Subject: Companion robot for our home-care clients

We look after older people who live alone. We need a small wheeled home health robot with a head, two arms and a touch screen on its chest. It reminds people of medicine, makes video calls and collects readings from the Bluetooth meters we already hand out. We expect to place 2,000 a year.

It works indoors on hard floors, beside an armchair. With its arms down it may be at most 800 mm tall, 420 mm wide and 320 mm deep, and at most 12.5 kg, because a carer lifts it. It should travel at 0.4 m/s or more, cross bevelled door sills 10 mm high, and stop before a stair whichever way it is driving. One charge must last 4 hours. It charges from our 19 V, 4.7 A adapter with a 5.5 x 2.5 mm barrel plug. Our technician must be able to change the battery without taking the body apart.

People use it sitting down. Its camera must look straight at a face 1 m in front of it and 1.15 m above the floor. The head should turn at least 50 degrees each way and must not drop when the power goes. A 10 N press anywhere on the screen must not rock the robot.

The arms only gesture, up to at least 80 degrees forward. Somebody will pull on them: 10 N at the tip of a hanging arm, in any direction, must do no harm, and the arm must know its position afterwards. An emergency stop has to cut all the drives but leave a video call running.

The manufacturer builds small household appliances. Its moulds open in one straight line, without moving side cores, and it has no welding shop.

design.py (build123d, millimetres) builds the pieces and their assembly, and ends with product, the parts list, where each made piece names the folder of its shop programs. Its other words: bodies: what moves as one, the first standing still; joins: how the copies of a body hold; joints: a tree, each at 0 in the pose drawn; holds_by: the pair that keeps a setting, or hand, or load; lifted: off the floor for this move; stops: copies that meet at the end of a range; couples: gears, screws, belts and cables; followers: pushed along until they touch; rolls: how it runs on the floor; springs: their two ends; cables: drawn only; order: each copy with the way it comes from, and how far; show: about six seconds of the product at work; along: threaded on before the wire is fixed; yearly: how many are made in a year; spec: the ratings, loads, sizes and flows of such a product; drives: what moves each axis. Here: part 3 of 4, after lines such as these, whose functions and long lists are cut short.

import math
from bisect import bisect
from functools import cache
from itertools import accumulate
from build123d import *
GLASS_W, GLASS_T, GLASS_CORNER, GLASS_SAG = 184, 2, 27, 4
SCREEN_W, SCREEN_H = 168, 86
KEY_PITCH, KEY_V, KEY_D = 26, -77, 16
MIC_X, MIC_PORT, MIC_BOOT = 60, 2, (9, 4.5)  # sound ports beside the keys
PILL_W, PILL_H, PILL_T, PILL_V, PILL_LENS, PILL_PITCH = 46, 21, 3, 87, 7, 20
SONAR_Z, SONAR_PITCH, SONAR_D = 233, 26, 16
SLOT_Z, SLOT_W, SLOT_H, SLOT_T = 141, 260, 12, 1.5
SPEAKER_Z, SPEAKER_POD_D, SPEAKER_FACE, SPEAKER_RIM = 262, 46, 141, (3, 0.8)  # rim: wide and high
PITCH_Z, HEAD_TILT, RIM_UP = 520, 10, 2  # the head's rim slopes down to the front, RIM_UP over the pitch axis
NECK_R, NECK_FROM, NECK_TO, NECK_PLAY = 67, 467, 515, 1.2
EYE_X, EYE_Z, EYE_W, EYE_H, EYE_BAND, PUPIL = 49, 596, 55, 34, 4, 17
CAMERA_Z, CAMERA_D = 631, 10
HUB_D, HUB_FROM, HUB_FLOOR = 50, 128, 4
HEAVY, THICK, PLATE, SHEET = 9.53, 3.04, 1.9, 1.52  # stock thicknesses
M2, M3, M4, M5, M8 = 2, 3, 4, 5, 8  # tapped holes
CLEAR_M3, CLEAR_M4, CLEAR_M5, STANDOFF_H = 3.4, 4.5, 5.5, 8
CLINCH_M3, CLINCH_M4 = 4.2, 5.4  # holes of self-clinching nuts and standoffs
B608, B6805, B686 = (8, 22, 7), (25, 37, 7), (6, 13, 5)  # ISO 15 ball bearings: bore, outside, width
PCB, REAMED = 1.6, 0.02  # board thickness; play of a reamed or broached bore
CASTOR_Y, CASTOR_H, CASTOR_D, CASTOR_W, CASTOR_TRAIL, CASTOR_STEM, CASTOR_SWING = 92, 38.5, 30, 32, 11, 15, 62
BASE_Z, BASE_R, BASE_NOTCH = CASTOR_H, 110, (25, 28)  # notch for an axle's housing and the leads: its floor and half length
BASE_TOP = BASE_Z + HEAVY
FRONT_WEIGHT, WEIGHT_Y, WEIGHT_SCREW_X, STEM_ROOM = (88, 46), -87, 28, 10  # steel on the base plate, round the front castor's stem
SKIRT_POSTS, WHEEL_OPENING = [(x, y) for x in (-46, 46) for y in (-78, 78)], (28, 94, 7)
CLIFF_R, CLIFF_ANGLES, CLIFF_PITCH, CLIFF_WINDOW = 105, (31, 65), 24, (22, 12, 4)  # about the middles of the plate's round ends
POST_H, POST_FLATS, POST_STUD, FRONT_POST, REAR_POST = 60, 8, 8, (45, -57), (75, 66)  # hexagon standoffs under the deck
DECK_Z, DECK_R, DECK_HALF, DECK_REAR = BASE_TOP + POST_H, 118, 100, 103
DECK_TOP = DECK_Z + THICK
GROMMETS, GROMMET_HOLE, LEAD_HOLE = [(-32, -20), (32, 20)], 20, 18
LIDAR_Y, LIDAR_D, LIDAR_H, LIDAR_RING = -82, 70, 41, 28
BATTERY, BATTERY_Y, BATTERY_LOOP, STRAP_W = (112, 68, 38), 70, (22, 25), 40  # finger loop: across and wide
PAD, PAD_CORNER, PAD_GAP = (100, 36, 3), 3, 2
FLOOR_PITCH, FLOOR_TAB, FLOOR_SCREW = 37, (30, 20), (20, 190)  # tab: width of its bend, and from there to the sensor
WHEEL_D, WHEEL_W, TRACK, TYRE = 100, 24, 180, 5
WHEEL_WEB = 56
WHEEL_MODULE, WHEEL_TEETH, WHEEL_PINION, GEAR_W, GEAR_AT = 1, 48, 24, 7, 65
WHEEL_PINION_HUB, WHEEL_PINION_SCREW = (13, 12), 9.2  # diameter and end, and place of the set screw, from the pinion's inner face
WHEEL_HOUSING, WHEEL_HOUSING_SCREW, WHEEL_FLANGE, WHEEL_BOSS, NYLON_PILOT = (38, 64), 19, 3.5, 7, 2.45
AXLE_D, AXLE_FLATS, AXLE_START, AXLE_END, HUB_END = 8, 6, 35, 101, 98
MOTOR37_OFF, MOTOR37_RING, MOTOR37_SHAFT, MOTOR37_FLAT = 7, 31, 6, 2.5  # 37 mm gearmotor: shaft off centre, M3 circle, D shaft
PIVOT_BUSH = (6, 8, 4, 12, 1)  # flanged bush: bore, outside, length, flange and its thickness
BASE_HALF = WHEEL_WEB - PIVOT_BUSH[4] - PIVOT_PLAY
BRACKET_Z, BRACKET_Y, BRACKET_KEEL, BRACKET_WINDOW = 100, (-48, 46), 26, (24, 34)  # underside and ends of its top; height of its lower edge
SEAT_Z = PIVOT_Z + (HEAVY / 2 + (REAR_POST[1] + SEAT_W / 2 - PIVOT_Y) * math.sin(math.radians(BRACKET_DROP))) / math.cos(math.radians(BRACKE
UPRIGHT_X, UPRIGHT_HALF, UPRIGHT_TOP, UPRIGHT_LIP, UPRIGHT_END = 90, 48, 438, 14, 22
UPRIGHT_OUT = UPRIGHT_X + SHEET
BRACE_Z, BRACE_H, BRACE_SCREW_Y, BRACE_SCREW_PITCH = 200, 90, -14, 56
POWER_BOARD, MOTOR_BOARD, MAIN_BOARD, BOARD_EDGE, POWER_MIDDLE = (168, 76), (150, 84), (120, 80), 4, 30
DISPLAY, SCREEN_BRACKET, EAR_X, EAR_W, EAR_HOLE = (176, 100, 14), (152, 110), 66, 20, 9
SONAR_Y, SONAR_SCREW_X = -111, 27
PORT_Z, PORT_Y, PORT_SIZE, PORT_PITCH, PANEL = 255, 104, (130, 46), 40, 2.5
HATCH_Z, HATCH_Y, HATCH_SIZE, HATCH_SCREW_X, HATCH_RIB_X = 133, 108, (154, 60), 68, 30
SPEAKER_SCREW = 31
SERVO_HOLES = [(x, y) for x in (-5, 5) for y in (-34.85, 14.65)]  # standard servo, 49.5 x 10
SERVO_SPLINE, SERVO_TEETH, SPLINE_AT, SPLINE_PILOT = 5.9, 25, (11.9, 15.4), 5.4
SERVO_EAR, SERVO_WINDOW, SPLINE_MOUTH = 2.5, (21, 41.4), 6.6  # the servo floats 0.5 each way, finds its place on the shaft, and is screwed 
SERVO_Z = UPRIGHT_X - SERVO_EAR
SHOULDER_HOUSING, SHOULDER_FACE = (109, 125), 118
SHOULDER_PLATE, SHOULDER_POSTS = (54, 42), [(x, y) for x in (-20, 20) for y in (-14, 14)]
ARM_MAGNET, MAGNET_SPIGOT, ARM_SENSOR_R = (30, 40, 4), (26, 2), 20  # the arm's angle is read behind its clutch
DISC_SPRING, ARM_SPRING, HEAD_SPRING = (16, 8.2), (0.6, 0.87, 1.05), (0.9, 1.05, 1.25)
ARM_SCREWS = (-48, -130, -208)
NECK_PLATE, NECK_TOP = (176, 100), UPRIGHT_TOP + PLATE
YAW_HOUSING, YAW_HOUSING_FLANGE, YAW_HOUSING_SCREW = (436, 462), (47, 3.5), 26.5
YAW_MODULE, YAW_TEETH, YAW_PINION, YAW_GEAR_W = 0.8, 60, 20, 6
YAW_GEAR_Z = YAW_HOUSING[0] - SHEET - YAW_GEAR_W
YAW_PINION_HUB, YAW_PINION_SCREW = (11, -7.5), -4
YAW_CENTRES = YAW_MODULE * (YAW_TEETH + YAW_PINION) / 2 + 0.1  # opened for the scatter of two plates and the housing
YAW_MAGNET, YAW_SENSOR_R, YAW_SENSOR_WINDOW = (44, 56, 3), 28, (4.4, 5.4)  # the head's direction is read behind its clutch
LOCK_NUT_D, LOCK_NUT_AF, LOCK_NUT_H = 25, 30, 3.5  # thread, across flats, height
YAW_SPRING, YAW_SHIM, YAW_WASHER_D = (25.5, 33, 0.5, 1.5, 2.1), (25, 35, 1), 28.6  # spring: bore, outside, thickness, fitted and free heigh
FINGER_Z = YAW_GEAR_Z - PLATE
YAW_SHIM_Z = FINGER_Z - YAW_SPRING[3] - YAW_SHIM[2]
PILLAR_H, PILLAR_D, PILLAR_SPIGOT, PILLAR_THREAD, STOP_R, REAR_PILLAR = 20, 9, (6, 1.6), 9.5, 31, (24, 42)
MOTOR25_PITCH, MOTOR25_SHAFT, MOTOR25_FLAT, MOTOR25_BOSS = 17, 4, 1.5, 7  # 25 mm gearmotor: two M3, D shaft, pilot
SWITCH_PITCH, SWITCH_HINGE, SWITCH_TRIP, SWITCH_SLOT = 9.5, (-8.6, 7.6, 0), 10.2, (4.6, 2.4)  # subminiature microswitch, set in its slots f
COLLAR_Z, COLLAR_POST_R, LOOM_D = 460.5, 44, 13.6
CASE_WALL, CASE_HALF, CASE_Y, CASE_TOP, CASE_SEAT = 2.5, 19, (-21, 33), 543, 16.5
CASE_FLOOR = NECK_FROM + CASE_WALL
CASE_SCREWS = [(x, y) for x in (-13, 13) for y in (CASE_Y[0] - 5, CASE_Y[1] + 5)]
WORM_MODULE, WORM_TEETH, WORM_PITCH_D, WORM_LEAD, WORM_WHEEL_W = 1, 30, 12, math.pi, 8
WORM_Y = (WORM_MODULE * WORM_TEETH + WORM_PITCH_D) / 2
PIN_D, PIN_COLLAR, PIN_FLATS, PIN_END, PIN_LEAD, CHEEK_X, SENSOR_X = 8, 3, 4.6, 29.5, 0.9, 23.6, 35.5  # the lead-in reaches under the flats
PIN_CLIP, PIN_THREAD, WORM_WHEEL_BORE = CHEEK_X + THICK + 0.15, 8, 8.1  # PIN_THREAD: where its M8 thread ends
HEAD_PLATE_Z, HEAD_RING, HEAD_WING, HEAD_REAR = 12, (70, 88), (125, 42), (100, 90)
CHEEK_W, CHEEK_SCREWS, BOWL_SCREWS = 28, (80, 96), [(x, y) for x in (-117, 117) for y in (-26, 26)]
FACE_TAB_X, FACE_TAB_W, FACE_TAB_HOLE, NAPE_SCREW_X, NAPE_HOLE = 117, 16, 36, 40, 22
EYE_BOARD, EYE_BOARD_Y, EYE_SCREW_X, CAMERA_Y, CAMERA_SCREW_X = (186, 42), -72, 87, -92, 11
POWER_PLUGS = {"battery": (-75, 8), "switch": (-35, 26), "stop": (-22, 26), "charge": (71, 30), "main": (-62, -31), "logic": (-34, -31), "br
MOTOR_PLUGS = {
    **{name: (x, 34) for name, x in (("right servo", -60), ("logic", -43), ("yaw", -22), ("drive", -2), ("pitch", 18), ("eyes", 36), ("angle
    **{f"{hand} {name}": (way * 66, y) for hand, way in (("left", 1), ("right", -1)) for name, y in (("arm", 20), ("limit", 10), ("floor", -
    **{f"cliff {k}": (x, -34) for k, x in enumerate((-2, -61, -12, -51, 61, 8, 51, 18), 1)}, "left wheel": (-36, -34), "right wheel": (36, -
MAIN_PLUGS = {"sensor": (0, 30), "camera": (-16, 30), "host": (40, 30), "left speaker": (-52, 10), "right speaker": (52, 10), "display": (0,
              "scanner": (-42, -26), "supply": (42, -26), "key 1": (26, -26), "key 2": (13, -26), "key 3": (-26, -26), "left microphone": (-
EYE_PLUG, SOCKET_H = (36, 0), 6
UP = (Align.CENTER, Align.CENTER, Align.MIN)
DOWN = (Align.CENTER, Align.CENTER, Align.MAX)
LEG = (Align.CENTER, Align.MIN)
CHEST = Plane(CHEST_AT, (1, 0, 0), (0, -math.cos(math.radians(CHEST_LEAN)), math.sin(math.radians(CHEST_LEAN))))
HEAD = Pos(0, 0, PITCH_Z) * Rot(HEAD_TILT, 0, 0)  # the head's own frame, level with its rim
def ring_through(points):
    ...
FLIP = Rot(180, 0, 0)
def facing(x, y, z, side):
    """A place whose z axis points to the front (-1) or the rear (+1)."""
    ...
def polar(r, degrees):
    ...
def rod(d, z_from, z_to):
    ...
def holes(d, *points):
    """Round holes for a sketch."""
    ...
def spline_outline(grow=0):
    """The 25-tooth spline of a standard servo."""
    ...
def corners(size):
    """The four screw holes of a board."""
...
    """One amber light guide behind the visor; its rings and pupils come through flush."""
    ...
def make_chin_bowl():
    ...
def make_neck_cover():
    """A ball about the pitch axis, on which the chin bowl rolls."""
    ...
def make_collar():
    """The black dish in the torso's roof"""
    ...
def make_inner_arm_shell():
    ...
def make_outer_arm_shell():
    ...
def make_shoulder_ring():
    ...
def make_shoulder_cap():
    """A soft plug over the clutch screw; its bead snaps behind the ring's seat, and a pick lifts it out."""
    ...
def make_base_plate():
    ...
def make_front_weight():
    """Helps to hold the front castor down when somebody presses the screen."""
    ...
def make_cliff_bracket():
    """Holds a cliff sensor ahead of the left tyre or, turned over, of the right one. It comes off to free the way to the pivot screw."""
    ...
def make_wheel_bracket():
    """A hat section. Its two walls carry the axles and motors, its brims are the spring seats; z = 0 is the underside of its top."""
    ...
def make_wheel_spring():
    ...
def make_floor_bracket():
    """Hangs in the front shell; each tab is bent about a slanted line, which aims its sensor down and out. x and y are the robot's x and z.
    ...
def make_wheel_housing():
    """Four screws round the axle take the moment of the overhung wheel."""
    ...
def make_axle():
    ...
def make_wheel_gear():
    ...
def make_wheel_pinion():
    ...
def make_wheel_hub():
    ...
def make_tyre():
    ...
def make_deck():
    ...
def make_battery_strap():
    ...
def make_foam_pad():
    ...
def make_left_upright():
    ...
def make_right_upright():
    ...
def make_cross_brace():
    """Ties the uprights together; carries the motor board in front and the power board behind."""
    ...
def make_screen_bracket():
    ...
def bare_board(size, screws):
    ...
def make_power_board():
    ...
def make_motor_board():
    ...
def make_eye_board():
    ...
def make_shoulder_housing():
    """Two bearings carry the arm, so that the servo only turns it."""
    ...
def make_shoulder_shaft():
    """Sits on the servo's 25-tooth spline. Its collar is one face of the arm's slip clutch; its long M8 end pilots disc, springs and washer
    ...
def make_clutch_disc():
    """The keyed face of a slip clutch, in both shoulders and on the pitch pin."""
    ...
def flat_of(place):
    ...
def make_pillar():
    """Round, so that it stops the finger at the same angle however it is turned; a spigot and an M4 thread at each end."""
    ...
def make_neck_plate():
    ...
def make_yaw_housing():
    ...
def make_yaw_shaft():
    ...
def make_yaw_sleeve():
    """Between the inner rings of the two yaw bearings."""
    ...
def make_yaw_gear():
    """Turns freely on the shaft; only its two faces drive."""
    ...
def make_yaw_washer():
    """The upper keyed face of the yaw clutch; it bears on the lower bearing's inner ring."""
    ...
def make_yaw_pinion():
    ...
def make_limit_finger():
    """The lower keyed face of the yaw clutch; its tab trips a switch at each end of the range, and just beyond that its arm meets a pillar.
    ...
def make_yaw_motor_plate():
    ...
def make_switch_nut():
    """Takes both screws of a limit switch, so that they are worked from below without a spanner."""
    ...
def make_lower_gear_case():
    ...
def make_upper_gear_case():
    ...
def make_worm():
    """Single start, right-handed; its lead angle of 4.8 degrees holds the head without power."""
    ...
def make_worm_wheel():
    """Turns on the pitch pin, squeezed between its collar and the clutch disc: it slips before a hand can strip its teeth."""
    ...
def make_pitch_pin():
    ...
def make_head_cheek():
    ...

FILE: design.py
def make_head_plate():
    with BuildPart() as plate:
        with BuildSketch():
            Circle(HEAD_RING[1])
            Rectangle(2 * HEAD_WING[0], 2 * HEAD_WING[1])
            Rectangle(*HEAD_REAR, align=LEG)
            Circle(HEAD_RING[0], mode=Mode.SUBTRACT)
            add(holes(CLEAR_M3, *BOWL_SCREWS, *[(way * x, 0) for way in (-1, 1) for x in CHEEK_SCREWS]), mode=Mode.SUBTRACT)
        extrude(amount=SHEET)
        for bend, tab in FACE_TABS:
            add(bend)
            with BuildSketch(tab):
                Rectangle(FACE_TAB_W, FACE_TAB_HOLE + 6, align=LEG)
                add(holes(CLEAR_M3, (0, FACE_TAB_HOLE)), mode=Mode.SUBTRACT)
            extrude(amount=SHEET)
        add(NAPE_TAB[0])
        with BuildSketch(NAPE_TAB[1]):
            Rectangle(HEAD_REAR[0], NAPE_HOLE + 7, align=LEG)
            add(holes(CLINCH_M3, (-NAPE_SCREW_X, NAPE_HOLE), (NAPE_SCREW_X, NAPE_HOLE)), mode=Mode.SUBTRACT)
        extrude(amount=SHEET)
    return plate.part


# ---- Bought parts ----
def turned(*profile):
    """A round part from its half section, as (radius, z)."""
    with BuildPart() as part:
        with BuildSketch(Plane.XZ):
            Polygon(*profile, align=None)
        revolve(axis=Axis.Z)
    return part.part


def pan_screw(d, length, head, high, point=0):
    """A cross-recessed pan head screw; with a point it cuts its own thread."""
    tip = (0.1 * d, point) if point else (0.38 * d, 0.12 * d)
    with BuildPart() as screw:
        add(turned((0, -length), (tip[0], -length), (d / 2, tip[1] - length), (d / 2, 0), (head / 2, 0), (head / 2, 0.45 * high), (0.3 * head, high), (0, high)))
        with BuildSketch(Plane.XY.offset(high)):
            Rectangle(0.5 * head, 0.13 * head)
            Rectangle(0.13 * head, 0.5 * head)
        extrude(amount=-0.55 * high, mode=Mode.SUBTRACT)
    return screw.part


@cache
def machine_screw(d, length):
    return pan_screw(d, length, *{M2: (4, 1.6), M3: (5.6, 2.4), M4: (8, 3.1), M5: (9.5, 3.7)}[d])


@cache
def tapping_screw(d, length):
    return pan_screw(d, length, 1.9 * d, 0.83 * d, 0.8 * d)


def tube(inner, outer, length):
    return turned((inner / 2, 0), (outer / 2, 0), (outer / 2, length), (inner / 2, length))


def hex_nut(d, flats, length):
    with BuildPart() as nut:
        with BuildSketch():
            RegularPolygon(flats / 2, 6, major_radius=False, rotation=30)
            Circle(d / 2, mode=Mode.SUBTRACT)
        extrude(amount=length)
    return nut.part


def make_lock_nut_nut():
    with BuildPart() as nut:
        with BuildSketch():
            RegularPolygon(LOCK_NUT_AF / 2, 6, major_radius=False)
        extrude(amount=LOCK_NUT_H)
        with Locations((0, 0, LOCK_NUT_H / 2)):
            Cone(0.48 * LOCK_NUT_AF + 1.73 * LOCK_NUT_H, 0.48 * LOCK_NUT_AF, LOCK_NUT_H, mode=Mode.INTERSECT)  # the corners' bevel, 30 degrees
            Cylinder(LOCK_NUT_D / 2, LOCK_NUT_H, mode=Mode.SUBTRACT)  # thread, at its major diameter
    return nut.part


def bearing_rings(bore, outside, width):
    r, race, edge = bore / 2, bore / 2 + 0.16 * (outside - bore), 0.2
    inner = turned((r, edge), (r + edge, 0), (race, 0), (race, width), (r + edge, width), (r, width - edge))
    return inner, tube(2 * race + 0.3, outside, width)


def clinch_nut(d, hole, outside, high):
    return turned((d / 2, -0.9), (hole / 2, -0.9), (hole / 2, 0), (outside / 2, 0), (outside / 2, high), (d / 2, high))


def set_screw(length):
    with BuildPart() as screw:
        add(turned((0, -length), (1.15, -length), (M3 / 2, 0.35 - length), (M3 / 2, 0), (0, 0)))
        with BuildSketch():
            RegularPolygon(0.75, 6, major_radius=False)
        extrude(amount=-1.2, mode=Mode.SUBTRACT)
    return screw.part


def cap_screw(length):
    with BuildPart() as screw:
        add(turned((0, -length), (1.15, -length), (M3 / 2, 0.35 - length), (M3 / 2, 0), (2.75, 0), (2.75, 2.7), (2.5, 3), (0, 3)))
        with BuildSketch(Plane.XY.offset(3)):
            RegularPolygon(1.25, 6, major_radius=False)
        extrude(amount=-1.65, mode=Mode.SUBTRACT)
    return screw.part


def disc_spring(t, high, _):
    """As it is fitted, its rim on z = 0."""
    outer, inner = (d / 2 for d in DISC_SPRING)
    return turned((outer, 0), (outer, t), (inner, high), (inner, high - t))


def make_loom_tie():
    with BuildPart() as tie:
        add(tube(LOOM_D, LOOM_D + 2, 2.5))
        with Locations((-LOOM_D / 2 - 2.5, 0, 1.25)):
            Box(4, 4.6, 4.4)
    return tie.part


def make_deck_post():
    """Hexagon standoff, its stud down from z = 0."""
    with BuildPart() as post:
        add(hex_nut(M5, POST_FLATS, POST_H))
        add(rod(M5, -POST_STUD, POST_H - 12))
    return post.part


def make_pivot_screw():
    """ISO 7379; its shoulder seats on z = 0."""
    with BuildPart() as screw:
        add(turned((0, -9.5), (2, -9.5), (M5 / 2, -9), (M5 / 2, -2.4), (1.93, -2.4), (1.93, 0), (2.99, 0), (2.99, 8), (2.8, 8), (2.8, 10), (5, 10), (5, 14.1), (4.6, 14.5), (0, 14.5)))
        with BuildSketch(Plane.XY.offset(14.5)):
            RegularPolygon(1.5, 6, major_radius=False)
        extrude(amount=-2.4, mode=Mode.SUBTRACT)
    return screw.part


def make_pivot_bush():
    """Its flange seats on z = 0."""
    bore, outside, length, flange, t = PIVOT_BUSH
    with BuildPart() as bush:
        add(turned((bore / 2, t - length), (outside / 2 - 0.29, t - length), (outside / 2, t - length + 0.5), (outside / 2, 0), (flange / 2, 0), (flange / 2, t), (bore / 2 + 0.3, t), (bore / 2, t - 0.3)))
        fillet(bush.edges().group_by(Axis.Z)[-1].sort_by(SortBy.RADIUS)[-1], 0.2)
    return bush.part


def make_yaw_spring():
    """Four waves, as it is fitted on z = 0."""
    bore, outside, t, high, _ = YAW_SPRING
    rims = [ring_through([Vector(*polar(d / 2, 7.5 * k), (high - t) * (1 + math.cos(k * math.pi / 6)) / 2) for k in range(48)]) for d in (bore, outside)]
    return Solid.extrude(Face.make_surface_from_curves(*[rim.edge() for rim in rims]), (0, 0, t))


def e_clip(groove, outside):
    with BuildPart() as clip:
        with BuildSketch():
            Circle(outside / 2)
            Circle(groove / 2, mode=Mode.SUBTRACT)
            Rectangle(outside, 0.85 * groove, align=(Align.MIN, Align.CENTER), mode=Mode.SUBTRACT)
        extrude(amount=0.7)
    return clip.part


def grommet(hole, rim, sheet):
    r, lip = hole / 2, 0.8 * rim
    return turned((r - rim, -lip), (r + rim, -lip), (r + rim, 0), (r, 0), (r, sheet), (r + rim, sheet), (r + rim, sheet + lip), (r - rim, sheet + lip))


def gearmotor(d, gears, can, off, boss, shaft, screws):
    """Gearbox, motor and Hall encoder behind z = 0; the shaft stands `off` above the middle of the can."""
    end = -gears - can[1]
    with BuildPart() as motor:
        with Locations((0, -off)):
            add(turned((0, 0), (d / 2, 0), (d / 2, -gears), (can[0] / 2, -gears), (can[0] / 2, end + 1), (can[0] / 2 - 1, end), (5, end), (5, end - 2.5),
                       (can[0] / 2 - 1, end - 2.5), (can[0] / 2 - 1, end - 4.1), (6, end - 4.1), (6, end - 11), (0, end - 11)))
            with Locations((0, 3.5 - can[0] / 2, end - 4.1)):  # six-pole plug
                Box(13, 4.5, 6, align=DOWN)
        Cylinder(boss[0] / 2, boss[1], align=UP)
        Cylinder(shaft / 2 + 0.03, 12, mode=Mode.SUBTRACT)
        with Locations(*screws):
            Cylinder(M3 / 2, 9, mode=Mode.SUBTRACT)
    return motor.part


def motor_shaft(d, flat, start, length):
    with BuildPart() as shaft:
        add(rod(d, -5.9, length))
        chamfer(shaft.edges().group_by(Axis.Z)[-1], 0.3)
        with Locations((0, flat, start)):
            Box(d, d, length, align=(Align.CENTER, Align.MIN, Align.MIN), mode=Mode.SUBTRACT)
    return shaft.part


MOTOR37_HOLES = [(x, y - MOTOR37_OFF) for x, y in (polar(MOTOR37_RING / 2, 30 + 60 * k) for k in range(6))]
MOTOR25_HOLES = [(-MOTOR25_PITCH / 2, 0), (MOTOR25_PITCH / 2, 0)]


def make_servo_case():
    """The underside of its ears is z = 0, and its long end points down."""
    with BuildPart() as case:
        with BuildSketch(Plane.XY.offset(-26.7)):
            with Locations((0, -10.1)):
                RectangleRounded(20, 40.4, 1)
        extrude(amount=36.7)
        with BuildSketch():
            with Locations((0, -10.1)):
                RectangleRounded(20, 54.5, 1.6)
            add(holes(4.4, *SERVO_HOLES), mode=Mode.SUBTRACT)
        extrude(amount=SERVO_EAR)
        add([rod(13, 10, 11.6), Pos(0, -8) * rod(10, 10, 11.6)])
        add(rod(SERVO_SPLINE + 0.2, 9.5, 12), mode=Mode.SUBTRACT)
    return case.part


def make_servo_output():
    with BuildPart() as output:
        add(rod(SERVO_SPLINE, 9.6, SPLINE_AT[0]))
        with BuildSketch(Plane.XY.offset(SPLINE_AT[0])):
            Polygon(*spline_outline(), align=None)
        extrude(amount=SPLINE_AT[1] - SPLINE_AT[0])
        add(rod(M3, 10.6, 20), mode=Mode.SUBTRACT)
    return output.part


CASTOR_AXLE = Pos(CASTOR_TRAIL, 0, CASTOR_D / 2 - CASTOR_H) * Rot(90, 0, 0)


def make_castor_stem():
    with BuildPart() as stem:
        add([rod(8, 0, CASTOR_STEM), rod(6, -15, 0), Pos(0, 0, -3) * hex_nut(4, 13, 3)])
    return stem.part


def make_castor_hood():
    """It ends at the axle's height, so that the wheels meet a sill first."""
    half = CASTOR_W / 2
    with BuildPart() as hood:
        with BuildSketch(Plane(CASTOR_AXLE)):
            Circle(CASTOR_D / 2 + 2.5)
            for slant in (0, 35):  # its leading and its trailing edge
                Rectangle(120, 120, rotation=slant, align=(Align.CENTER, Align.MAX), mode=Mode.SUBTRACT)
        extrude(amount=half - 0.5, both=True)
        add([rod(13, -17.2, -3.2), CASTOR_AXLE * rod(18, -5, 5)])
        add([CASTOR_AXLE * rod(CASTOR_D + 2, 5, half), CASTOR_AXLE * rod(CASTOR_D + 2, -half, -5), CASTOR_AXLE * rod(5.2, -6, 6), rod(6.2, -15.2, 0)], mode=Mode.SUBTRACT)
    return hood.part


def make_castor_wheels():
    r, w = CASTOR_D / 2, CASTOR_W / 2
    half = [(2.5, 5.3), (r - 2, 5.3), (r, 7.3), (r, w - 2), (r - 2, w), (10, w), (10, w - 1.5), (0, w - 1.5)]
    return turned(*[(x, -z) for x, z in half[::-1]], *half)


def make_battery():
    with BuildPart() as pack:
        with BuildSketch(Plane.XZ):
            RectangleRounded(BATTERY[0], BATTERY[2], 9, align=LEG)
        extrude(amount=BATTERY[1] / 2, both=True)
        with BuildSketch(Plane.YZ):  # a loop of the tape that is wrapped round it, to draw it out by
            with Locations((BATTERY[1] / 2 + BATTERY_LOOP[0] / 2 - 1.5, BATTERY[2] / 2)):
                Circle(BATTERY_LOOP[0] / 2)
                Circle(BATTERY_LOOP[0] / 2 - 0.8, mode=Mode.SUBTRACT)
        extrude(amount=BATTERY_LOOP[1] / 2, both=True)
    return pack.part


def make_scanner():
    r = LIDAR_D / 2
    with BuildPart() as scanner:
        add(turned((0, 0), (r, 0), (r, 19), (r - 4, 19), (r - 4, 21), (r - 2, 21), (r - 2, LIDAR_H - 3), (r - 5, LIDAR_H), (0, LIDAR_H)))
        add([facing(x, 6 - r, SLOT_Z - DECK_TOP, -1) * rod(10, 0, 8) for x in (-11, 11)], mode=Mode.SUBTRACT)
        with Locations(*LIDAR_SCREWS):
            Cylinder(M3 / 2, 12, mode=Mode.SUBTRACT)
    return scanner.part


def make_cliff_sensor():
    with BuildPart() as sensor:
        with BuildSketch():
            SlotOverall(CLIFF_PITCH + 6, 7)
            add(holes(3.2, (-CLIFF_PITCH / 2, 0), (CLIFF_PITCH / 2, 0)), mode=Mode.SUBTRACT)
        extrude(amount=1.5)
        Box(17, 10.8, 10, align=UP)
        add([Pos(x, 0) * rod(5, 10, 12) for x in (-4, 4)])
    return sensor.part


def make_floor_sensor():
    with BuildPart() as sensor:
        with BuildSketch():
            SlotOverall(FLOOR_PITCH + 7.5, 7.5)
            add(holes(3.2, (-FLOOR_PITCH / 2, 0), (FLOOR_PITCH / 2, 0)), mode=Mode.SUBTRACT)
        extrude(amount=1.5)
        Box(29.5, 13, 6.3, align=UP)
        Box(29.5, 8.4, 11.5, align=UP)
        add([Pos(x, 0) * rod(7, 11.5, 13.5) for x in (-10, 10)])
    return sensor.part


def make_microphone():
    """A capsule in a rubber boot, which seals it to the glass at z = 0."""
    r, length = MIC_BOOT[0] / 2, MIC_BOOT[1]
    return turned((0, -1), (1.5, -1), (1.5, 0), (r, 0), (r, -length), (0, -length))


def make_display():
    """Its touch glass comes through the chest glass flush; z = 0 is the face."""
    with BuildPart() as display:
        with BuildSketch():
            RectangleRounded(SCREEN_W - 0.6, SCREEN_H - 0.6, 1)
        extrude(amount=-GLASS_T)
        with BuildSketch(Plane.XY.offset(-GLASS_T)):
            RectangleRounded(*DISPLAY[:2], 1)
        extrude(amount=-6)
        with Locations((0, 0, -GLASS_T)):
            Box(150, 80, DISPLAY[2], align=DOWN)
    return display.part

def make_main_board():
    with BuildPart() as board:
        add(bare_board(MAIN_BOARD, corners(MAIN_BOARD)))
        with Locations((0, 0, PCB)):
            Box(36, 30, 3, align=UP)  # processor under its heat sink
            with GridLocations(6, 0, 6, 1):
                Box(2, 30, 11, align=UP)
            with Locations((-32, 0), (32, 0)):
                Box(14, 18, 2, align=UP)
            with Locations(*MAIN_PLUGS.values()):
                Box(11, 5, SOCKET_H, align=UP)
    return board.part


def make_sonar():
    with BuildPart() as sonar:
        with BuildSketch():
            RectangleRounded(2 * SONAR_SCREW_X + 7, 20, 2)
            add(holes(2.4, (-SONAR_SCREW_X, 0), (SONAR_SCREW_X, 0)), mode=Mode.SUBTRACT)
        extrude(amount=-PCB)
        with GridLocations(SONAR_PITCH, 0, 2, 1):
            add(turned((0, 0), (SONAR_D / 2, 0), (SONAR_D / 2, 12), (6.5, 12), (6.5, 11), (2, 11), (0, 11.8)))
        with Locations((0, 0, -PCB)):
            Box(10, 5, 6, align=DOWN)
    return sonar.part


def make_brow_sensor():
    with BuildPart() as sensor:
        Box(36, 14, 8, align=DOWN)
        with GridLocations(PILL_PITCH, 0, 2, 1):
            Cylinder(PILL_LENS / 2, PILL_T - 0.4, align=UP)
    return sensor.part


def make_camera():
    with BuildPart() as camera:
        with BuildSketch():
            RectangleRounded(30, 22, 2)
            add(holes(2.4, (-CAMERA_SCREW_X, 0), (CAMERA_SCREW_X, 0)), mode=Mode.SUBTRACT)
        extrude(amount=-PCB)
        Box(13, 13, 4, align=UP)
        add(turned((0, 0), (CAMERA_D / 2, 0), (CAMERA_D / 2, 10.5), (3, 10.5), (2, 9.5), (0, 9.8)))
        with Locations((0, 0, -PCB)):
            Box(9, 4, 5, align=DOWN)
    return camera.part


def make_angle_sensor():
    with BuildPart() as sensor:
        Box(10, 14, PCB, align=UP)
        with Locations((0, 0, PCB)):
            Box(5, 4, 1.3, align=UP)
    return sensor.part


def make_limit_switch():
    with BuildPart() as switch:
        with BuildSketch():
            with Locations((0, -2.9)):
                Rectangle(19.8, 10.2, align=LEG)
            add(holes(2.35, (-SWITCH_PITCH / 2, 0), (SWITCH_PITCH / 2, 0)), mode=Mode.SUBTRACT)
        extrude(amount=3.2, both=True)
        with Locations((-8, -2.9), (0.8, -2.9), (8, -2.9)):  # terminals
            Box(0.5, 6.4, 3.2, align=(Align.CENTER, Align.MAX, Align.CENTER))
    return switch.part


def make_switch_lever():
    with BuildPart() as lever:
        with BuildSketch():
            with Locations(Pos(*SWITCH_HINGE) * Rot(0, 0, 12.5)):
                Circle(0.28)
                Rectangle(16, 0.3, align=(Align.MIN, Align.CENTER))
        extrude(amount=1.8, both=True)
    return lever.part


def make_speaker():
    return turned((0, -1), (6, -2), (17.4, -0.7), (17.4, 0), (20, 0), (20, -1.5), (16.3, -3.5), (8.5, -3.5), (8.5, -5.5), (0, -5.5))


def make_key_body():
    return turned((0, -3), (7.3, -3), (7.3, 1.5), (8.2, 1.5), (9, 0.6), (9, 0), (KEY_D / 2, 0), (KEY_D / 2, -15), (7, -15), (7, -26), (0, -26))


def make_key_button():
    return turned((0, -0.5), (7.2, -0.5), (7.2, 1.5), (2, 1.6), (0, 1.2))


def make_stop_body():
    return turned((0, 1), (4.1, 1), (4.1, 5), (10, 5), (10, 0), (8, 0), (8, -10), (7.2, -10), (7.2, -28), (0, -28))


def make_stop_head():
    return turned((0, 5), (4, 5), (4, 13), (15, 13), (15, 21), (13, 25), (7, 27), (0, 27))


def make_rocker():
    with BuildPart() as switch:
        Box(21, 15, 2, align=UP)
        Box(19, 12.7, 11, align=DOWN)
        with BuildSketch(Plane.XZ):
            Polygon((-8.3, 2), (8.3, 2), (8.3, 5.1), (0, 3.1), (-8.3, 3.1), align=None)
        extrude(amount=5, both=True)
        with BuildSketch(Plane.XZ):  # its two catches
            for way in (-1, 1):
                Polygon(*[(way * 9.4, -PANEL - 0.05), (way * 9.4, -8), (way * 10.1, -PANEL - 0.05)][::way], align=None)
        extrude(amount=3, both=True)
        with Locations((-2.5, 0, -11), (2.5, 0, -11)):
            Box(0.8, 4.8, 6.1, align=DOWN)
    return switch.part


def make_jack():
    return turned((0, -1), (1, -1), (1, -7), (2.9, -7), (2.9, 2), (5, 2), (5, 0), (4, 0), (4, -8), (3.25, -8), (3.25, -13), (0, -13))


if __name__ == "__main__":
    inner_608, outer_608 = bearing_rings(*B608)
    inner_6805, outer_6805 = bearing_rings(*B6805)
    inner_686, outer_686 = bearing_rings(*B686)
    motor_25, shaft_25 = gearmotor(25, 21, (24.4, 31), 0, (MOTOR25_BOSS, 2.5), MOTOR25_SHAFT, MOTOR25_HOLES), motor_shaft(MOTOR25_SHAFT, MOTOR25_FLAT, 2.5, 12)
    m3x5, m3x6, m3x8, m4x8 = machine_screw(M3, 5), machine_screw(M3, 6), machine_screw(M3, 8), machine_screw(M4, 8)
    shell_screw, small_screw = tapping_screw(2.9, 9.5), tapping_screw(2.2, 6.5)
    m3_nut, m4_nut, standoff = clinch_nut(M3, CLINCH_M3, 6.3, 1.5), clinch_nut(M4, CLINCH_M4, 7.9, 2), tube(M3, CLINCH_M3, STANDOFF_H)
    thin_nut, m8_washer, pad, shaft_clip = hex_nut(M8, 13, 4), tube(8.4, 16, 1.6), make_foam_pad(), e_clip(6, 12)

    def copies(piece, places):
        return [place * piece for place in places]

    def at(points, z, turn=Pos()):
        return [Pos(x, y, z) * turn for x, y in points]

    def within(frames, *places):
        return [frame * place for frame in frames for place in places]

    def up(z):
        return Pos(0, 0, z)

    bearings_608 = within(WHEELS, up(WHEEL_HOUSING[0]), up(WHEEL_HOUSING[1] - B608[2])) + within(SHOULDERS, up(SHOULDER_HOUSING[0]), up(SHOULDER_HOUSING[1] - B608[2]))
    bearings_6805 = [up(YAW_HOUSING[0]), up(YAW_HOUSING[1] - B6805[2])]
    bearings_686 = within(CHEEKS, up(CASE_SEAT))
    boards = [(POWER_AT, POWER_HOLES), (MOTOR_BOARD_AT, corners(MOTOR_BOARD)), (MAIN_AT, corners(MAIN_BOARD))]
    yaw_motor, pitch_motor = Pos(0, YAW_CENTRES, YAW_PLATE_Z), Pos(0, WORM_Y, CASE_TOP) * Rot(0, 180, 0)
    pinion_turn = Rot(0, 0, 180 / YAW_PINION)
    strap_z = DECK_TOP + BATTERY[2] + PAD_GAP
    speaker_screws = [(-SPEAKER_SCREW, 0), (SPEAKER_SCREW, 0)]
    brace_screws = [flank * Pos(hand * BRACE_SCREW_Y, BRACE_Z + way * BRACE_SCREW_PITCH / 2) for flank, hand in zip(FLANKS, (1, -1)) for way in (-1, 1)]
    yaw_pinion_at = Pos(0, YAW_CENTRES, YAW_GEAR_Z) * pinion_turn
    arm_springs, head_springs = HUB_FROM + HUB_FLOOR + THICK, WORM_WHEEL_W / 2 + THICK
    arm_washer = arm_springs + 2 * ARM_SPRING[1]

    assembly = Compound(children=[
        up(BASE_Z) * make_base_plate(),  # Base plate-1
        Pos(0, WEIGHT_Y, BASE_TOP) * make_front_weight(),  # Front weight-1
        *copies(machine_screw(M5, 16), at(WEIGHT_SCREWS, BASE_TOP + HEAVY)),  # Front weight screw
        *copies(make_castor_stem(), CASTORS),  # Castor stem
        *copies(make_castor_hood(), CASTORS),  # Castor hood
        *copies(make_castor_wheels(), within(CASTORS, CASTOR_AXLE)),  # Castor wheels
        *copies(make_cliff_bracket(), [up(BASE_Z - PLATE), up(BASE_Z) * Rot(0, 180, 0)]),  # Cliff bracket
        *copies(m3x6, at(CLIFF_BRACKET_SCREWS, BASE_Z - PLATE, FLIP)),  # Cliff bracket screw
        *copies(make_cliff_sensor(), within(CLIFFS, FLIP)),  # Cliff sensor
        *copies(m3x6, within(CLIFFS, *at([(-CLIFF_PITCH / 2, 0), (CLIFF_PITCH / 2, 0)], -1.5, FLIP))),  # Cliff screw
        up(BRACKET_Z) * make_wheel_bracket(),  # Wheel bracket-1
        *copies(make_pivot_bush(), within(PIVOTS, up(WHEEL_WEB) * FLIP)),  # Pivot bush
        *copies(make_pivot_screw(), within(PIVOTS, up(BASE_HALF))),  # Pivot screw
        *copies(make_deck_post(), at(DECK_POSTS, BASE_TOP)),  # Deck post
        *copies(make_wheel_spring(), at(DECK_POSTS[2:], SEAT_Z + THICK)),  # Wheel spring
        *copies(make_wheel_housing(), WHEELS),  # Wheel housing
        *copies(shell_screw, within(WHEELS, *at(WHEEL_HOUSING_SCREWS, WHEEL_WEB + THICK))),  # Wheel housing screw
        *copies(inner_608, bearings_608),  # Inner ring 608
        *copies(outer_608, bearings_608),  # Outer ring 608
        *copies(make_axle(), within(WHEELS, AXLE_TURN)),  # Axle
        *copies(shaft_clip, within(WHEELS, up(WHEEL_HOUSING[0] - 0.7), up(HUB_END))),  # Axle clip
        *copies(make_wheel_gear(), within(WHEELS, up(GEAR_AT) * AXLE_TURN)),  # Wheel gear
        *copies(make_wheel_hub(), within(WHEELS, up(TRACK / 2) * AXLE_TURN)),  # Wheel hub
        *copies(make_tyre(), within(WHEELS, up(TRACK / 2))),  # Tyre
        *copies(gearmotor(37, 24, (34.5, 30.8), MOTOR37_OFF, (12, 6), MOTOR37_SHAFT, MOTOR37_HOLES), within(WHEELS, MOTOR_TURN)),  # Wheel motor
        *copies(motor_shaft(MOTOR37_SHAFT, MOTOR37_FLAT, 9, 21), within(WHEELS, up(WHEEL_WEB) * PINION_TURN)),  # Wheel motor shaft
        *copies(m3x6, within(WHEELS, *at(MOTOR_SCREWS, WHEEL_WEB + THICK))),  # Wheel motor screw
        *copies(make_wheel_pinion(), within(WHEELS, up(GEAR_AT) * PINION_TURN)),  # Wheel pinion
        *copies(set_screw(4), [*within(WHEELS, up(GEAR_AT) * PINION_TURN * facing(0, MOTOR37_FLAT + 4, WHEEL_PINION_SCREW, 1)), yaw_pinion_at * facing(0, MOTOR25_FLAT + 4, YAW_PINION_SCREW, 1)]),  # Set screw
        Pos() * make_skirt(),  # Skirt-1
        *copies(m3x8, at(SKIRT_POSTS, BASE_Z - PANEL, FLIP)),  # Skirt screw
        up(DECK_Z) * make_deck(),  # Deck-1
        *copies(machine_screw(M5, 12), at(DECK_POSTS[:2], DECK_TOP)),  # Deck screw
        *copies(grommet(GROMMET_HOLE, 1.5, THICK), at(GROMMETS, DECK_Z)),  # Grommet
        *copies(grommet(LEAD_HOLE, 2, SHEET), within(SPEAKERS, up(-SHEET))),  # Speaker grommet
        Pos(0, LIDAR_Y, DECK_TOP) * make_scanner(),  # Laser scanner-1
        *copies(m3x8, within([Pos(0, LIDAR_Y)], *at(LIDAR_SCREWS, DECK_Z, FLIP))),  # Scanner screw
        Pos(0, BATTERY_Y, DECK_TOP) * make_battery(),  # Battery-1
        Pos(0, BATTERY_Y, strap_z) * make_battery_strap(),  # Battery strap-1
        *copies(machine_screw(M5, 12), at(DECK_POSTS[2:], DECK_TOP + SHEET)),  # Strap screw
        *copies(pad, [Pos(0, BATTERY_Y, strap_z) * FLIP, SCREEN_BACK * up(SHEET)]),  # Foam pad
        FLANKS[0] * up(UPRIGHT_X) * make_left_upright(),  # Left upright-1
        FLANKS[1] * up(UPRIGHT_X) * make_right_upright(),  # Right upright-1
        *copies(machine_screw(M4, 6), at(FRAME_SCREWS, DECK_TOP + SHEET)),  # Upright screw
        *copies(m4_nut, at(FRAME_SCREWS, UPRIGHT_TOP - SHEET, FLIP)),  # Upright nut
        *copies(m3_nut, within(SHOULDERS, *at(SERVO_HOLES, UPRIGHT_OUT), *at(SHOULDER_POSTS, UPRIGHT_X, FLIP))),  # Shoulder nut
        *copies(m3_nut, within(SPEAKERS, *at(speaker_screws, -SHEET, FLIP))),  # Speaker nut
        *copies(m3_nut, [facing(x, UPRIGHT_HALF - SHEET, z, -1) for x, z in REAR_SCREWS]),  # Rear nut
        BRACE * make_cross_brace(),  # Cross brace-1
        *copies(m3_nut, within(brace_screws, up(UPRIGHT_X - SHEET) * FLIP)),  # Brace nut
        *copies(m3x5, within(brace_screws, up(UPRIGHT_OUT))),  # Brace screw
        *copies(standoff, [place * spot for place, screws in boards for spot in at(screws, -STANDOFF_H)]),  # Standoff
        *copies(m3x6, [place * spot for place, screws in boards for spot in at(screws, PCB)]),  # Board screw
        POWER_AT * make_power_board(),  # Power board-1
        MOTOR_BOARD_AT * make_motor_board(),  # Motor board-1
        *copies(make_speaker_pod(), SPEAKERS),  # Speaker pod
        *copies(make_speaker(), within(SPEAKERS, up(SPEAKER_FACE - UPRIGHT_OUT - 2.2))),  # Speaker
        *copies(m3x6, within(SPEAKERS, *at(speaker_screws, PANEL))),  # Speaker screw
        *copies(make_servo_case(), within(SHOULDERS, up(SERVO_Z))),  # Servo
        *copies(make_servo_output(), within(SHOULDERS, up(SERVO_Z))),  # Servo output
        *copies(tube(3.2, 7, 0.5), within(SHOULDERS, *at(SERVO_HOLES, SERVO_Z, FLIP))),  # Servo washer
        *copies(m3x6, within(SHOULDERS, *at(SERVO_HOLES, SERVO_Z - 0.5, FLIP))),  # Servo screw
        *copies(make_shoulder_housing(), SHOULDERS),  # Shoulder housing
        *copies(m3x6, within(SHOULDERS, *at(SHOULDER_POSTS, UPRIGHT_OUT + PANEL))),  # Shoulder housing screw
        *copies(make_shoulder_shaft(), SHOULDERS),  # Shoulder shaft
        *copies(shaft_clip, within(SHOULDERS, up(SHOULDER_CLIP - 0.7))),  # Shoulder clip
        *copies(make_clutch_disc(), [*within(SHOULDERS, up(HUB_FROM + HUB_FLOOR)), PIN_AT * up(WORM_WHEEL_W / 2)]),  # Clutch disc
        *copies(disc_spring(*ARM_SPRING), within(SHOULDERS, up(arm_springs), up(arm_washer) * FLIP)),  # Arm spring
        *copies(m8_washer, within(SHOULDERS, up(arm_washer))),  # Clutch washer
        *copies(thin_nut, within(SHOULDERS, up(arm_washer + 1.6))),  # Clutch nut
        *copies(cap_screw(45), within(SHOULDERS, up(SHAFT_END))),  # Clutch screw
        *copies(tube(*ARM_MAGNET), within(SHOULDERS, up(HUB_FROM) * FLIP)),  # Arm magnet
        *copies(make_angle_sensor(), within(SHOULDERS, Pos(ARM_SENSOR_R, 0, SHOULDER_FACE))),  # Arm sensor
        *copies(make_inner_arm_shell(), ARMS),  # Inner arm shell
        *copies(make_outer_arm_shell(), ARMS),  # Outer arm shell
        *copies(shell_screw, within(ARMS, *[facing(0, -0.1 - PANEL, z, -1) for z in ARM_SCREWS])),  # Arm screw
        *copies(make_shoulder_ring(), ARMS),  # Shoulder ring
        *copies(make_shoulder_cap(), ARMS),  # Shoulder cap
        up(UPRIGHT_TOP) * make_neck_plate(),  # Neck plate-1
        *copies(m3_nut, at(YAW_HOUSING_SCREWS + COLLAR_POSTS, UPRIGHT_TOP, FLIP)),  # Neck plate nut
        *copies(m4x8, at(FRAME_SCREWS, NECK_TOP)),  # Neck plate screw
        Pos() * make_yaw_housing(),  # Yaw housing-1
        *copies(m3x8, at(YAW_HOUSING_SCREWS, NECK_TOP + YAW_HOUSING_FLANGE[1])),  # Yaw housing screw
        *copies(inner_6805, bearings_6805),  # Inner ring 6805
        *copies(outer_6805, bearings_6805),  # Outer ring 6805
        up(YAW_HOUSING[0] + B6805[2]) * make_yaw_sleeve(),  # Yaw sleeve-1
        Pos() * make_yaw_shaft(),  # Yaw shaft-1
        up(NECK_FROM) * FLIP * tube(*YAW_MAGNET),  # Yaw magnet-1
        YAW_SENSOR_AT * make_angle_sensor(),  # Yaw sensor-1
        up(YAW_GEAR_Z) * make_yaw_gear(),  # Yaw gear-1
        up(YAW_GEAR_Z + YAW_GEAR_W) * make_yaw_washer(),  # Yaw washer-1
        up(FINGER_Z) * make_limit_finger(),  # Limit finger-1
        up(FINGER_Z - YAW_SPRING[3]) * make_yaw_spring(),  # Yaw spring-1
        up(YAW_SHIM_Z) * tube(*YAW_SHIM),  # Yaw shim-1
        up(YAW_SHIM_Z) * FLIP * make_lock_nut_nut(),  # Yaw clutch nut-1
        *copies(make_pillar(), at(PILLARS, UPRIGHT_TOP - PILLAR_H / 2)),  # Pillar
        up(YAW_PLATE_Z) * make_yaw_motor_plate(),  # Yaw motor plate-1
        up(YAW_PLATE_Z - 5.5) * make_loom_tie(),  # Loom tie-1
        *copies(m4x8, at(PILLARS, NECK_TOP) + at(PILLARS, YAW_PLATE_Z, FLIP)),  # Pillar screw
        yaw_motor * motor_25,  # Yaw motor-1
        yaw_motor * pinion_turn * shaft_25,  # Yaw motor shaft-1
        *copies(m3x5, within([yaw_motor], *at(MOTOR25_HOLES, PLATE))),  # Yaw motor screw
        yaw_pinion_at * make_yaw_pinion(),  # Yaw pinion-1
        *copies(make_limit_switch(), SWITCHES),  # Limit switch
        *copies(make_switch_lever(), SWITCHES),  # Switch lever
        *copies(machine_screw(M2, 10), at(map(flat_of, SWITCH_SCREWS), YAW_PLATE_Z, FLIP)),  # Switch screw
        *copies(make_switch_nut(), [up(3.2) * place * up(-PLATE * (1 - k)) for k, place in enumerate(SWITCHES)]),  # Switch nut
        Pos() * make_collar(),  # Collar-1
        *copies(m3x6, at(COLLAR_POSTS, NECK_TOP + PANEL)),  # Collar screw
        Pos() * make_neck_cover(),  # Neck cover-1
        up(PITCH_Z) * make_lower_gear_case(),  # Lower gear case-1
        *copies(m3x8, at(YAW_SCREWS, CASE_FLOOR + CASE_WALL)),  # Neck screw
        up(PITCH_Z) * make_upper_gear_case(),  # Upper gear case-1
        *copies(shell_screw, at(CASE_SCREWS, PITCH_Z + 3)),  # Gear case screw
        pitch_motor * motor_25,  # Pitch motor-1
        up(CASE_TOP - PITCH_Z) * WORM_AT * Rot(0, 180, 0) * shaft_25,  # Pitch motor shaft-1
        *copies(m3x6, within([pitch_motor], *at(MOTOR25_HOLES, CASE_WALL))),  # Pitch motor screw
        WORM_AT * make_worm(),  # Worm-1
        PIN_AT * make_worm_wheel(),  # Worm wheel-1
        PIN_AT * make_pitch_pin(),  # Pitch pin-1
        *copies(disc_spring(*HEAD_SPRING), within([PIN_AT], up(head_springs), up(head_springs + 2 * HEAD_SPRING[1]) * FLIP)),  # Head spring
        PIN_AT * up(head_springs + 2 * HEAD_SPRING[1]) * m8_washer,  # Head clutch washer-1
        PIN_AT * up(head_springs + 2 * HEAD_SPRING[1] + 1.6) * thin_nut,  # Head clutch nut-1
        *copies(inner_686, bearings_686),  # Inner ring 686
        *copies(outer_686, bearings_686),  # Outer ring 686
        *copies(make_head_cheek(), within(CHEEKS, up(CHEEK_X))),  # Head cheek
        *copies(e_clip(4, 9), within(CHEEKS, up(PIN_CLIP) * Rot(0, 0, 90))),  # Pin clip
        PIN_AT * up(PIN_END) * Cylinder(2, 2, align=UP),  # Angle magnet-1
        Pos(SENSOR_X, 0, PITCH_Z + 5) * Rot(0, 0.6, 0) * up(-5) * Rot(0, -90, 0) * make_angle_sensor(),  # Angle sensor-1
        HEAD_PLATE_AT * make_head_plate(),  # Head plate-1
        *copies(m3x5, within([HEAD_PLATE_AT], *at([(way * x, 0) for way in (1, -1) for x in CHEEK_SCREWS], SHEET))),  # Cheek screw
        HEAD * make_chin_bowl(),  # Chin bowl-1
        *copies(shell_screw, within([HEAD_PLATE_AT], *at(BOWL_SCREWS, SHEET))),  # Bowl screw
        Pos() * make_face_shell(),  # Face shell-1
        *copies(shell_screw, within(FACE_SCREWS, up(-SHEET) * FLIP)),  # Face screw
        Pos() * make_nape_shell(),  # Nape shell-1
        *copies(m3_nut, within(NAPE_SCREWS, up(-SHEET) * FLIP)),  # Nape nut
        *copies(m3x6, within(NAPE_SCREWS, up(PANEL))),  # Nape screw
        Pos() * make_visor(),  # Visor-1
        Pos() * make_eye_lens(),  # Eye lens-1
        EYE_BOARD_AT * make_eye_board(),  # Eye board-1
        *copies(small_screw, [facing(x, EYE_BOARD_Y + PCB, EYE_Z, 1) for x in (-EYE_SCREW_X, EYE_SCREW_X)]),  # Eye screw
        facing(0, CAMERA_Y, CAMERA_Z, -1) * make_camera(),  # Camera-1
        *copies(small_screw, [facing(x, CAMERA_Y + PCB, CAMERA_Z, 1) for x in (-CAMERA_SCREW_X, CAMERA_SCREW_X)]),  # Camera screw
        Pos() * make_front_shell(),  # Front shell-1
        *copies(shell_screw, [facing(x, SHEET - UPRIGHT_HALF, z, 1) for x, z in FRONT_SCREWS]),  # Front screw
        CHEST.location * up(-GLASS_T) * make_chest_glass(),  # Chest glass-1
        CHEST.location * up(-GLASS_T) * make_brow_panel(),  # Brow panel-1
        CHEST.location * Pos(0, PILL_V, -GLASS_T) * make_sensor_window(),  # Sensor window-1
        CHEST.location * Pos(0, PILL_V, -GLASS_T) * make_brow_sensor(),  # Brow sensor-1
        CHEST.location * make_display(),  # Display-1
        *copies(make_key_body(), KEYS),  # Key body
        *copies(make_key_button(), KEYS),  # Key button
        *copies(hex_nut(KEY_D, 18, 3), within(KEYS, up(-GLASS_T - 3))),  # Key nut
        SCREEN_BACK * make_screen_bracket(),  # Screen bracket-1
        *copies(shell_screw, within(EAR_SCREWS, FLIP)),  # Screen screw
        MAIN_AT * make_main_board(),  # Main board-1
        facing(0, SONAR_Y, SONAR_Z, -1) * make_sonar(),  # Sonar-1
        *copies(small_screw, [facing(x, SONAR_Y + PCB, SONAR_Z, 1) for x in (-SONAR_SCREW_X, SONAR_SCREW_X)]),  # Sonar screw
        *copies(make_microphone(), MICROPHONES),  # Microphone
        FLOOR_BRACKET_AT * make_floor_bracket(),  # Floor bracket-1
        *copies(shell_screw, within(FLOOR_SCREWS, FLIP)),  # Floor bracket screw
        *copies(make_floor_sensor(), FLOOR_SENSORS),  # Floor sensor
        *copies(m3x5, within(FLOOR_SENSORS, *at([(-FLOOR_PITCH / 2, 0), (FLOOR_PITCH / 2, 0)], 1.5))),  # Floor sensor screw
        Pos() * make_scanner_window(),  # Scanner window-1
        Pos() * make_rear_shell(),  # Rear shell-1
        *copies(m3x6, [facing(x, UPRIGHT_HALF + PANEL, z, 1) for x, z in REAR_SCREWS]),  # Rear screw
        Pos() * make_hatch(),  # Hatch-1
        *copies(shell_screw, [facing(x, HATCH_Y + PANEL, HATCH_Z, 1) for x in (-HATCH_SCREW_X, HATCH_SCREW_X)]),  # Hatch screw
        STOP_AT * make_stop_body(),  # Stop button body-1
        STOP_AT * make_stop_head(),  # Stop button head-1
        STOP_AT * up(-PANEL - 4) * hex_nut(16, 19, 4),  # Stop button nut-1
        ROCKER_AT * make_rocker(),  # Power switch-1
        JACK_AT * make_jack(),  # Charging jack-1
        JACK_AT * up(-PANEL - 2) * hex_nut(8, 11, 2),  # Jack nut-1
    ])


# ---- Cables ----
def cable(d, finish, *way):
    """Straight runs between corners, with bends of three and a half diameters. A name in `way` says which body carries the corners after it."""
    body, corners = "frame", []
    for step in way:
        if isinstance(step, str):
            body = step
        else:
            corners.append((body, Vector(step)))
    runs = [(b - a).normalized() for (_, a), (_, b) in zip(corners, corners[1:])]
    marks = [(*corners[0], runs[0])]
    for (body, corner), before, after in zip(corners[1:], runs, runs[1:]):
        half, r = math.radians(before.get_angle(after)) / 2, 3.5 * d
        if half < 0.001:
            continue
        middle = corner + (after - before).normalized() * (r / math.cos(half) - r)
        marks += [(body, corner - before * r * math.tan(half), before), (body, middle, (before + after).normalized()), (body, corner + after * r * math.tan(half), after)]
    marks.append((*corners[-1], runs[-1]))
    return {"d": d, "finish": finish, "through": [[body, [round(v, 2) for v in point], [round(v, 3) for v in heading]] for body, point, heading in marks]}


def pair(d, gap, *way, finishes=None):
    """Two leads side by side, the vector `gap` apart; red and black unless other finishes are given."""
    return [cable(d, finish, *[step if isinstance(step, str) else Vector(step) + Vector(gap) * share for step in way])
            for finish, share in zip(finishes or (POWER_LEAD, BLACK_LEAD), (0.5, -0.5))]


def spot(place, *point):
    return (place * Pos(*point)).position


def socket(board, at, out, top=PCB):
    """A cable's end in a socket, and its first corner `out` over the board."""
    return [spot(board, *at, top), spot(board, *at, out)]


def power(name, out=28):
    return socket(POWER_AT, POWER_PLUGS[name], out)

def drive(name, out=22):
    return socket(MOTOR_BOARD_AT, MOTOR_PLUGS[name], out)


def main(name, out=24):
    return socket(MAIN_AT, MAIN_PLUGS[name], out, PCB + SOCKET_H)


def level(ends, z):
    """The same, with a further corner straight above or below, at the height z."""
    return [*ends, (ends[-1].X, ends[-1].Y, z)]


def through_neck(x, y, z):
    """Up the hollow yaw shaft at x and y, and out of the gear case's notch at the height z."""
    return [(x, y, YAW_PLATE_Z - 22), "neck", (x, y, z)]


def wheel_cable(side):
    """From the motor's plug, through the bracket's window and the deck's grommet."""
    (x, y), motor = GROMMETS[side], WHEELS[side] * MOTOR_TURN
    plug = [spot(motor, 0, -MOTOR37_OFF - 13.75, -z) for z in (64.9, 82)]
    ends = level(drive(f"{HANDS[side]} wheel", 24), 140)[::-1]
    return cable(3.5, GREY_LEAD, "wheel bracket", *plug, (x, y, 84), "frame", (x, y, DECK_TOP + 12), *ends)


def cliff_cable(k, turn):
    """Under the base plate to its notch, and up through a grommet, `turn` degrees round the motor's cable."""
    low, (x, y) = BASE_Z - 5, (a + b for a, b in zip(GROMMETS[k // 4], polar(4.5, turn)))
    via = [(OUT[k % 2][0] * out, along) for out, along in CLIFF_WAYS[k // 2]]
    ends = level(drive(f"cliff {k + 1}", 20), 146)[::-1]
    return cable(2, GREY_LEAD, spot(CLIFF_SPOTS[k], 0, 5.4, low), *[(*point, low) for point in (*via, (x, y))], (x, y, DECK_TOP + 11 + 2 * (k % 4)), *ends)


def floor_cable(side):
    """With a loop long enough to plug it in before the front shell closes."""
    x, sensor = OUT[side][0], FLOOR_SENSORS[side]
    return cable(2, GREY_LEAD, spot(sensor, 0, 6.5, 4), spot(sensor, 0, 15, 4), (x * 62, -108, 235), (x * 72, -70, 255), (x * 72, -70, 178), *drive(f"{HANDS[side]} floor")[::-1])


def arm_cable(side):
    """From the arm's angle sensor, round the housing and in through the upright's window."""
    way = [spot(SHOULDERS[side], x, y, z) for x, y, z in ((ARM_SENSOR_R + 5, 0, SHOULDER_FACE + 0.8), (35, 0, SHOULDER_FACE + 0.8), (35, 0, 100), (14, -75, 100), (14, -75, 76))]
    ends = drive(f"{HANDS[side]} arm", 28)
    return cable(2, GREY_LEAD, *way, *level(ends, 290)[::-1])


def limit_cable(switch, name):
    wires, way = [], math.copysign(1, switch.position.X)
    for finish, x, pin in ((POWER_LEAD, -8, 1), (BLACK_LEAD, 8, -1)):
        end, shift = spot(switch, x, -9.3, 0), Vector(way * pin, 0, 0)
        bend = end + Vector(0, 8, 3)
        wires.append(cable(1.2, finish, end, bend, (way * (57 + pin), 20, bend.Z), (way * (62 + pin), 32, bend.Z), (way * (62 + pin), 32, 365),
                           *[Vector(p) + shift for p in level(drive(name, 36), 285)[::-1]]))
    return wires


def panel_cable(place, depth, name, d=2.6, over=0):
    """With a loop long enough to set the rear shell down before it is unplugged. A second pair from the same part runs `over` outside the first."""
    loop = [(place.position.X, y, z + over) for y, z in ((PORT_Y - depth, PORT_Z), (64 + over, PORT_Z), (64 + over, 310), (44 - over, 310))]
    ends = power(name, 36)
    return pair(d, VH_PITCH, *loop, *level(ends, ends[0].Z + 40)[::-1])


HANDS, OUT = ("left", "right"), ((1, 0, 0), (-1, 0, 0))
GREY_LEAD, POWER_LEAD, BLACK_LEAD = "grey plastic", "red plastic", "black rubber"
VH_PITCH = (3.96, 0, 0)
CLIFF_WAYS = [[(74, -57.5), (65, -87), (37.5, -87), (37.5, -56)], [(35, -88), (35, -62)], [(66, 53), (40, 50)], [(36, 90), (36, 62)]]  # on the left: round the bracket's nose, skirt posts and castors
OVER_BRACE, LOOM_Y = BRACE_Z + BRACE_H / 2 + 25, -36
PACK_LEAD = [(-50, BATTERY_Y - BATTERY[1] / 2, 119), (-50, 16, 119), (-60, -2, 119), (-60, -38, 119), (-72, -38, 140), (-74, 44, 140), *power("battery", 36)[::-1]]
CABLES = [
    # The pack's lead has slack enough to draw the pack out through the hatch and unplug it there.
    *pair(2.6, VH_PITCH, *PACK_LEAD), cable(1.2, GREY_LEAD, *[Vector(point) + Vector(5, 0, 0) for point in PACK_LEAD]),
    *panel_cable(ROCKER_AT, 17.1, "switch"), *panel_cable(STOP_AT, 28, "stop"), *panel_cable(STOP_AT, 28, "brake", 1.2, 4.5), *panel_cable(JACK_AT, 13, "charge"),
    *[cable(d, POWER_LEAD, *level(power(name, out), OVER_BRACE), *level(drive(name, out), OVER_BRACE)[::-1]) for name, d, out in (("drive", 5, 30), ("logic", 4, 24))],
    cable(3.5, POWER_LEAD, *level(power("main"), 285), *main("supply", 28)[::-1]),
    wheel_cable(0), wheel_cable(1), *[cliff_cable(k, turn) for k, turn in enumerate((20, 190, 335, 235, 10, 200, 55, 155))],
    floor_cable(0), floor_cable(1), arm_cable(0), arm_cable(1),
    cable(3.5, GREY_LEAD, (0, YAW_CENTRES - 8.7, YAW_PLATE_Z - 62.1), (0, YAW_CENTRES - 8.7, 330), *level(drive("yaw"), 285)[::-1]),
    cable(2, GREY_LEAD, spot(YAW_SENSOR_AT, 5, 0, 0.5), spot(YAW_SENSOR_AT, 30, 0, 0.5), (20, 58, 420), (20, 58, 360), *level(drive("yaw angle", 50), 270)[::-1]),
    *limit_cable(SWITCHES[0], "right limit"), *limit_cable(SWITCHES[1], "left limit"),
    *[cable(2.5, BLACK_LEAD, spot(shoulder, 0, -30.3, SERVO_Z - 22.7), spot(shoulder, 0, -55, SERVO_Z - 22.7), *level(drive(f"{hand} servo"), 280)[::-1]) for shoulder, hand in zip(SHOULDERS, HANDS)],
    cable(2.5, GREY_LEAD, *main("host"), *level(drive("host", 44), 290)[::-1]),
    *[wire for place, hand in zip(MICROPHONES, HANDS) for wire in pair(1.2, (2, 0, 0), spot(place, 0, 0, -MIC_BOOT[1]), spot(place, 0, 0, -50), *main(f"{hand} microphone")[::-1])],
    *[wire for place, hand in zip(SPEAKERS, ("left", "right"))
      for wire in pair(1.2, (1.5, 0, 1.5), spot(place, 0, 0, SPEAKER_FACE - UPRIGHT_OUT - 7.7), spot(place, 0, 0, -22), *main(f"{hand} speaker")[::-1])],
    *[wire for k, key in enumerate(KEYS, 1) for wire in pair(1.2, (3, 0, 0), spot(key, 0, 0, -26), spot(key, 0, 0, -46), *main(f"key {k}", 20)[::-1])],
    cable(2, GREY_LEAD, spot(CHEST.location, 0, PILL_V, -GLASS_T - 8), spot(CHEST.location, 0, PILL_V, -22), *main("sensor")[::-1]),
    cable(2.5, GREY_LEAD, (0, SONAR_Y + PCB + 6, SONAR_Z), (0, -70, SONAR_Z), *main("sonar", 28)[::-1]),
    cable(3, BLACK_LEAD, (18, LIDAR_Y + 30, DECK_TOP + 9), (27, LIDAR_Y + 45, DECK_TOP + 9), (50, -56, 175), *main("scanner", 26)[::-1]),
    cable(0.5, "#d08a30 plastic", spot(SCREEN_BACK, 0, -32, SHEET + PAD_GAP), spot(SCREEN_BACK, 0, -32, -3), spot(SCREEN_BACK, 0, -45, -3), spot(MAIN_AT, 0, -45, 13), *main("display", 13)[::-1]),
    # Through the neck: pitch motor, angle sensor, eyes and camera. The last two cross the pitch joint in a free loop.
    cable(3.5, GREY_LEAD, *level(drive("pitch"), 285), (-3, 3, 340), *through_neck(-3, 3, 496), (-3, LOOM_Y, 496), (-3, LOOM_Y, 545), (0, -13, 575), (0, -13, 619),
          (0, WORM_Y - 8.7, 619), (0, WORM_Y - 8.7, CASE_TOP + 62.1)),
    cable(2, GREY_LEAD, *level(drive("angle", 20), 275), (3, 3, 350), *through_neck(3, 3, 496), (5, LOOM_Y + 6, 496), (SENSOR_X - PCB, LOOM_Y + 6, 496), (SENSOR_X - PCB, 0, 496), (SENSOR_X - PCB, 0, PITCH_Z - 5)),
    *pair(1.8, (4, 0, 0), *level(drive("eyes"), 275), (3, -3, 350), *through_neck(3, -3, 490), (3, LOOM_Y - 6, 490), (3, LOOM_Y - 6, 530),
          "head", (75, -10, 560), (75, -10, EYE_Z), *socket(EYE_BOARD_AT, EYE_PLUG, -40, 0)[::-1], finishes=(GREY_LEAD, GREY_LEAD)),
    cable(3, BLACK_LEAD, *main("camera"), (-3, -3, 365), *through_neck(-3, -3, 490), (-4, LOOM_Y - 8, 490), (-4, LOOM_Y - 8, 530),
          "head", (-70, -10, 565), (-60, -30, CAMERA_Z), (0, -65, CAMERA_Z), (0, CAMERA_Y + PCB + 5, CAMERA_Z)),
]


def made(name, material, finish, **more):
    return {name: {"folder": name.lower().replace(" ", "_"), "material": material, "finish": finish, **more}}


def bought(what, *names, **more):
    return {name: {"bought": what, **more} for name in names}


def thread(d, pitch, start, end, male=False):
    return {"male": male, "d": d, "pitch": pitch, "from": list(start), "to": list(end)}


def tapped(points, depth):
    return [thread(M3, 0.5, (x, y, 0), (x, y, depth)) for x, y in points]


def each(name, count, first=1):
    return [f"{name}-{k}" for k in range(first, first + count)]


def of_side(side, *names):
    """The copies on the left (0) or the right (1) side; a name may come with its count a side."""
    pairs = [name if isinstance(name, tuple) else (name, 1) for name in names]
    return [copy for name, count in pairs for copy in each(name, count, side * count + 1)]


def put(copies, way=None, travel=30, **more):
    step = {"put": [copies] if isinstance(copies, str) else copies, **more}
    return step | {"from": list(way), "travel": travel} if way else step


def built(name, steps, way, travel):
    """A group that is built on the bench and then put in."""
    return [{"group": name, "steps": steps}, put("@" + name, way, travel)]


def rings(size, number):
    return [f"Inner ring {size}-{number}", f"Outer ring {size}-{number}"]


def hinge(name, on, moves, at, axis, span=None):
    return {"name": name, "type": "hinge", "on": on, "moves": moves, "at": list(at), "axis": list(axis)} | ({"range": list(span)} if span else {})
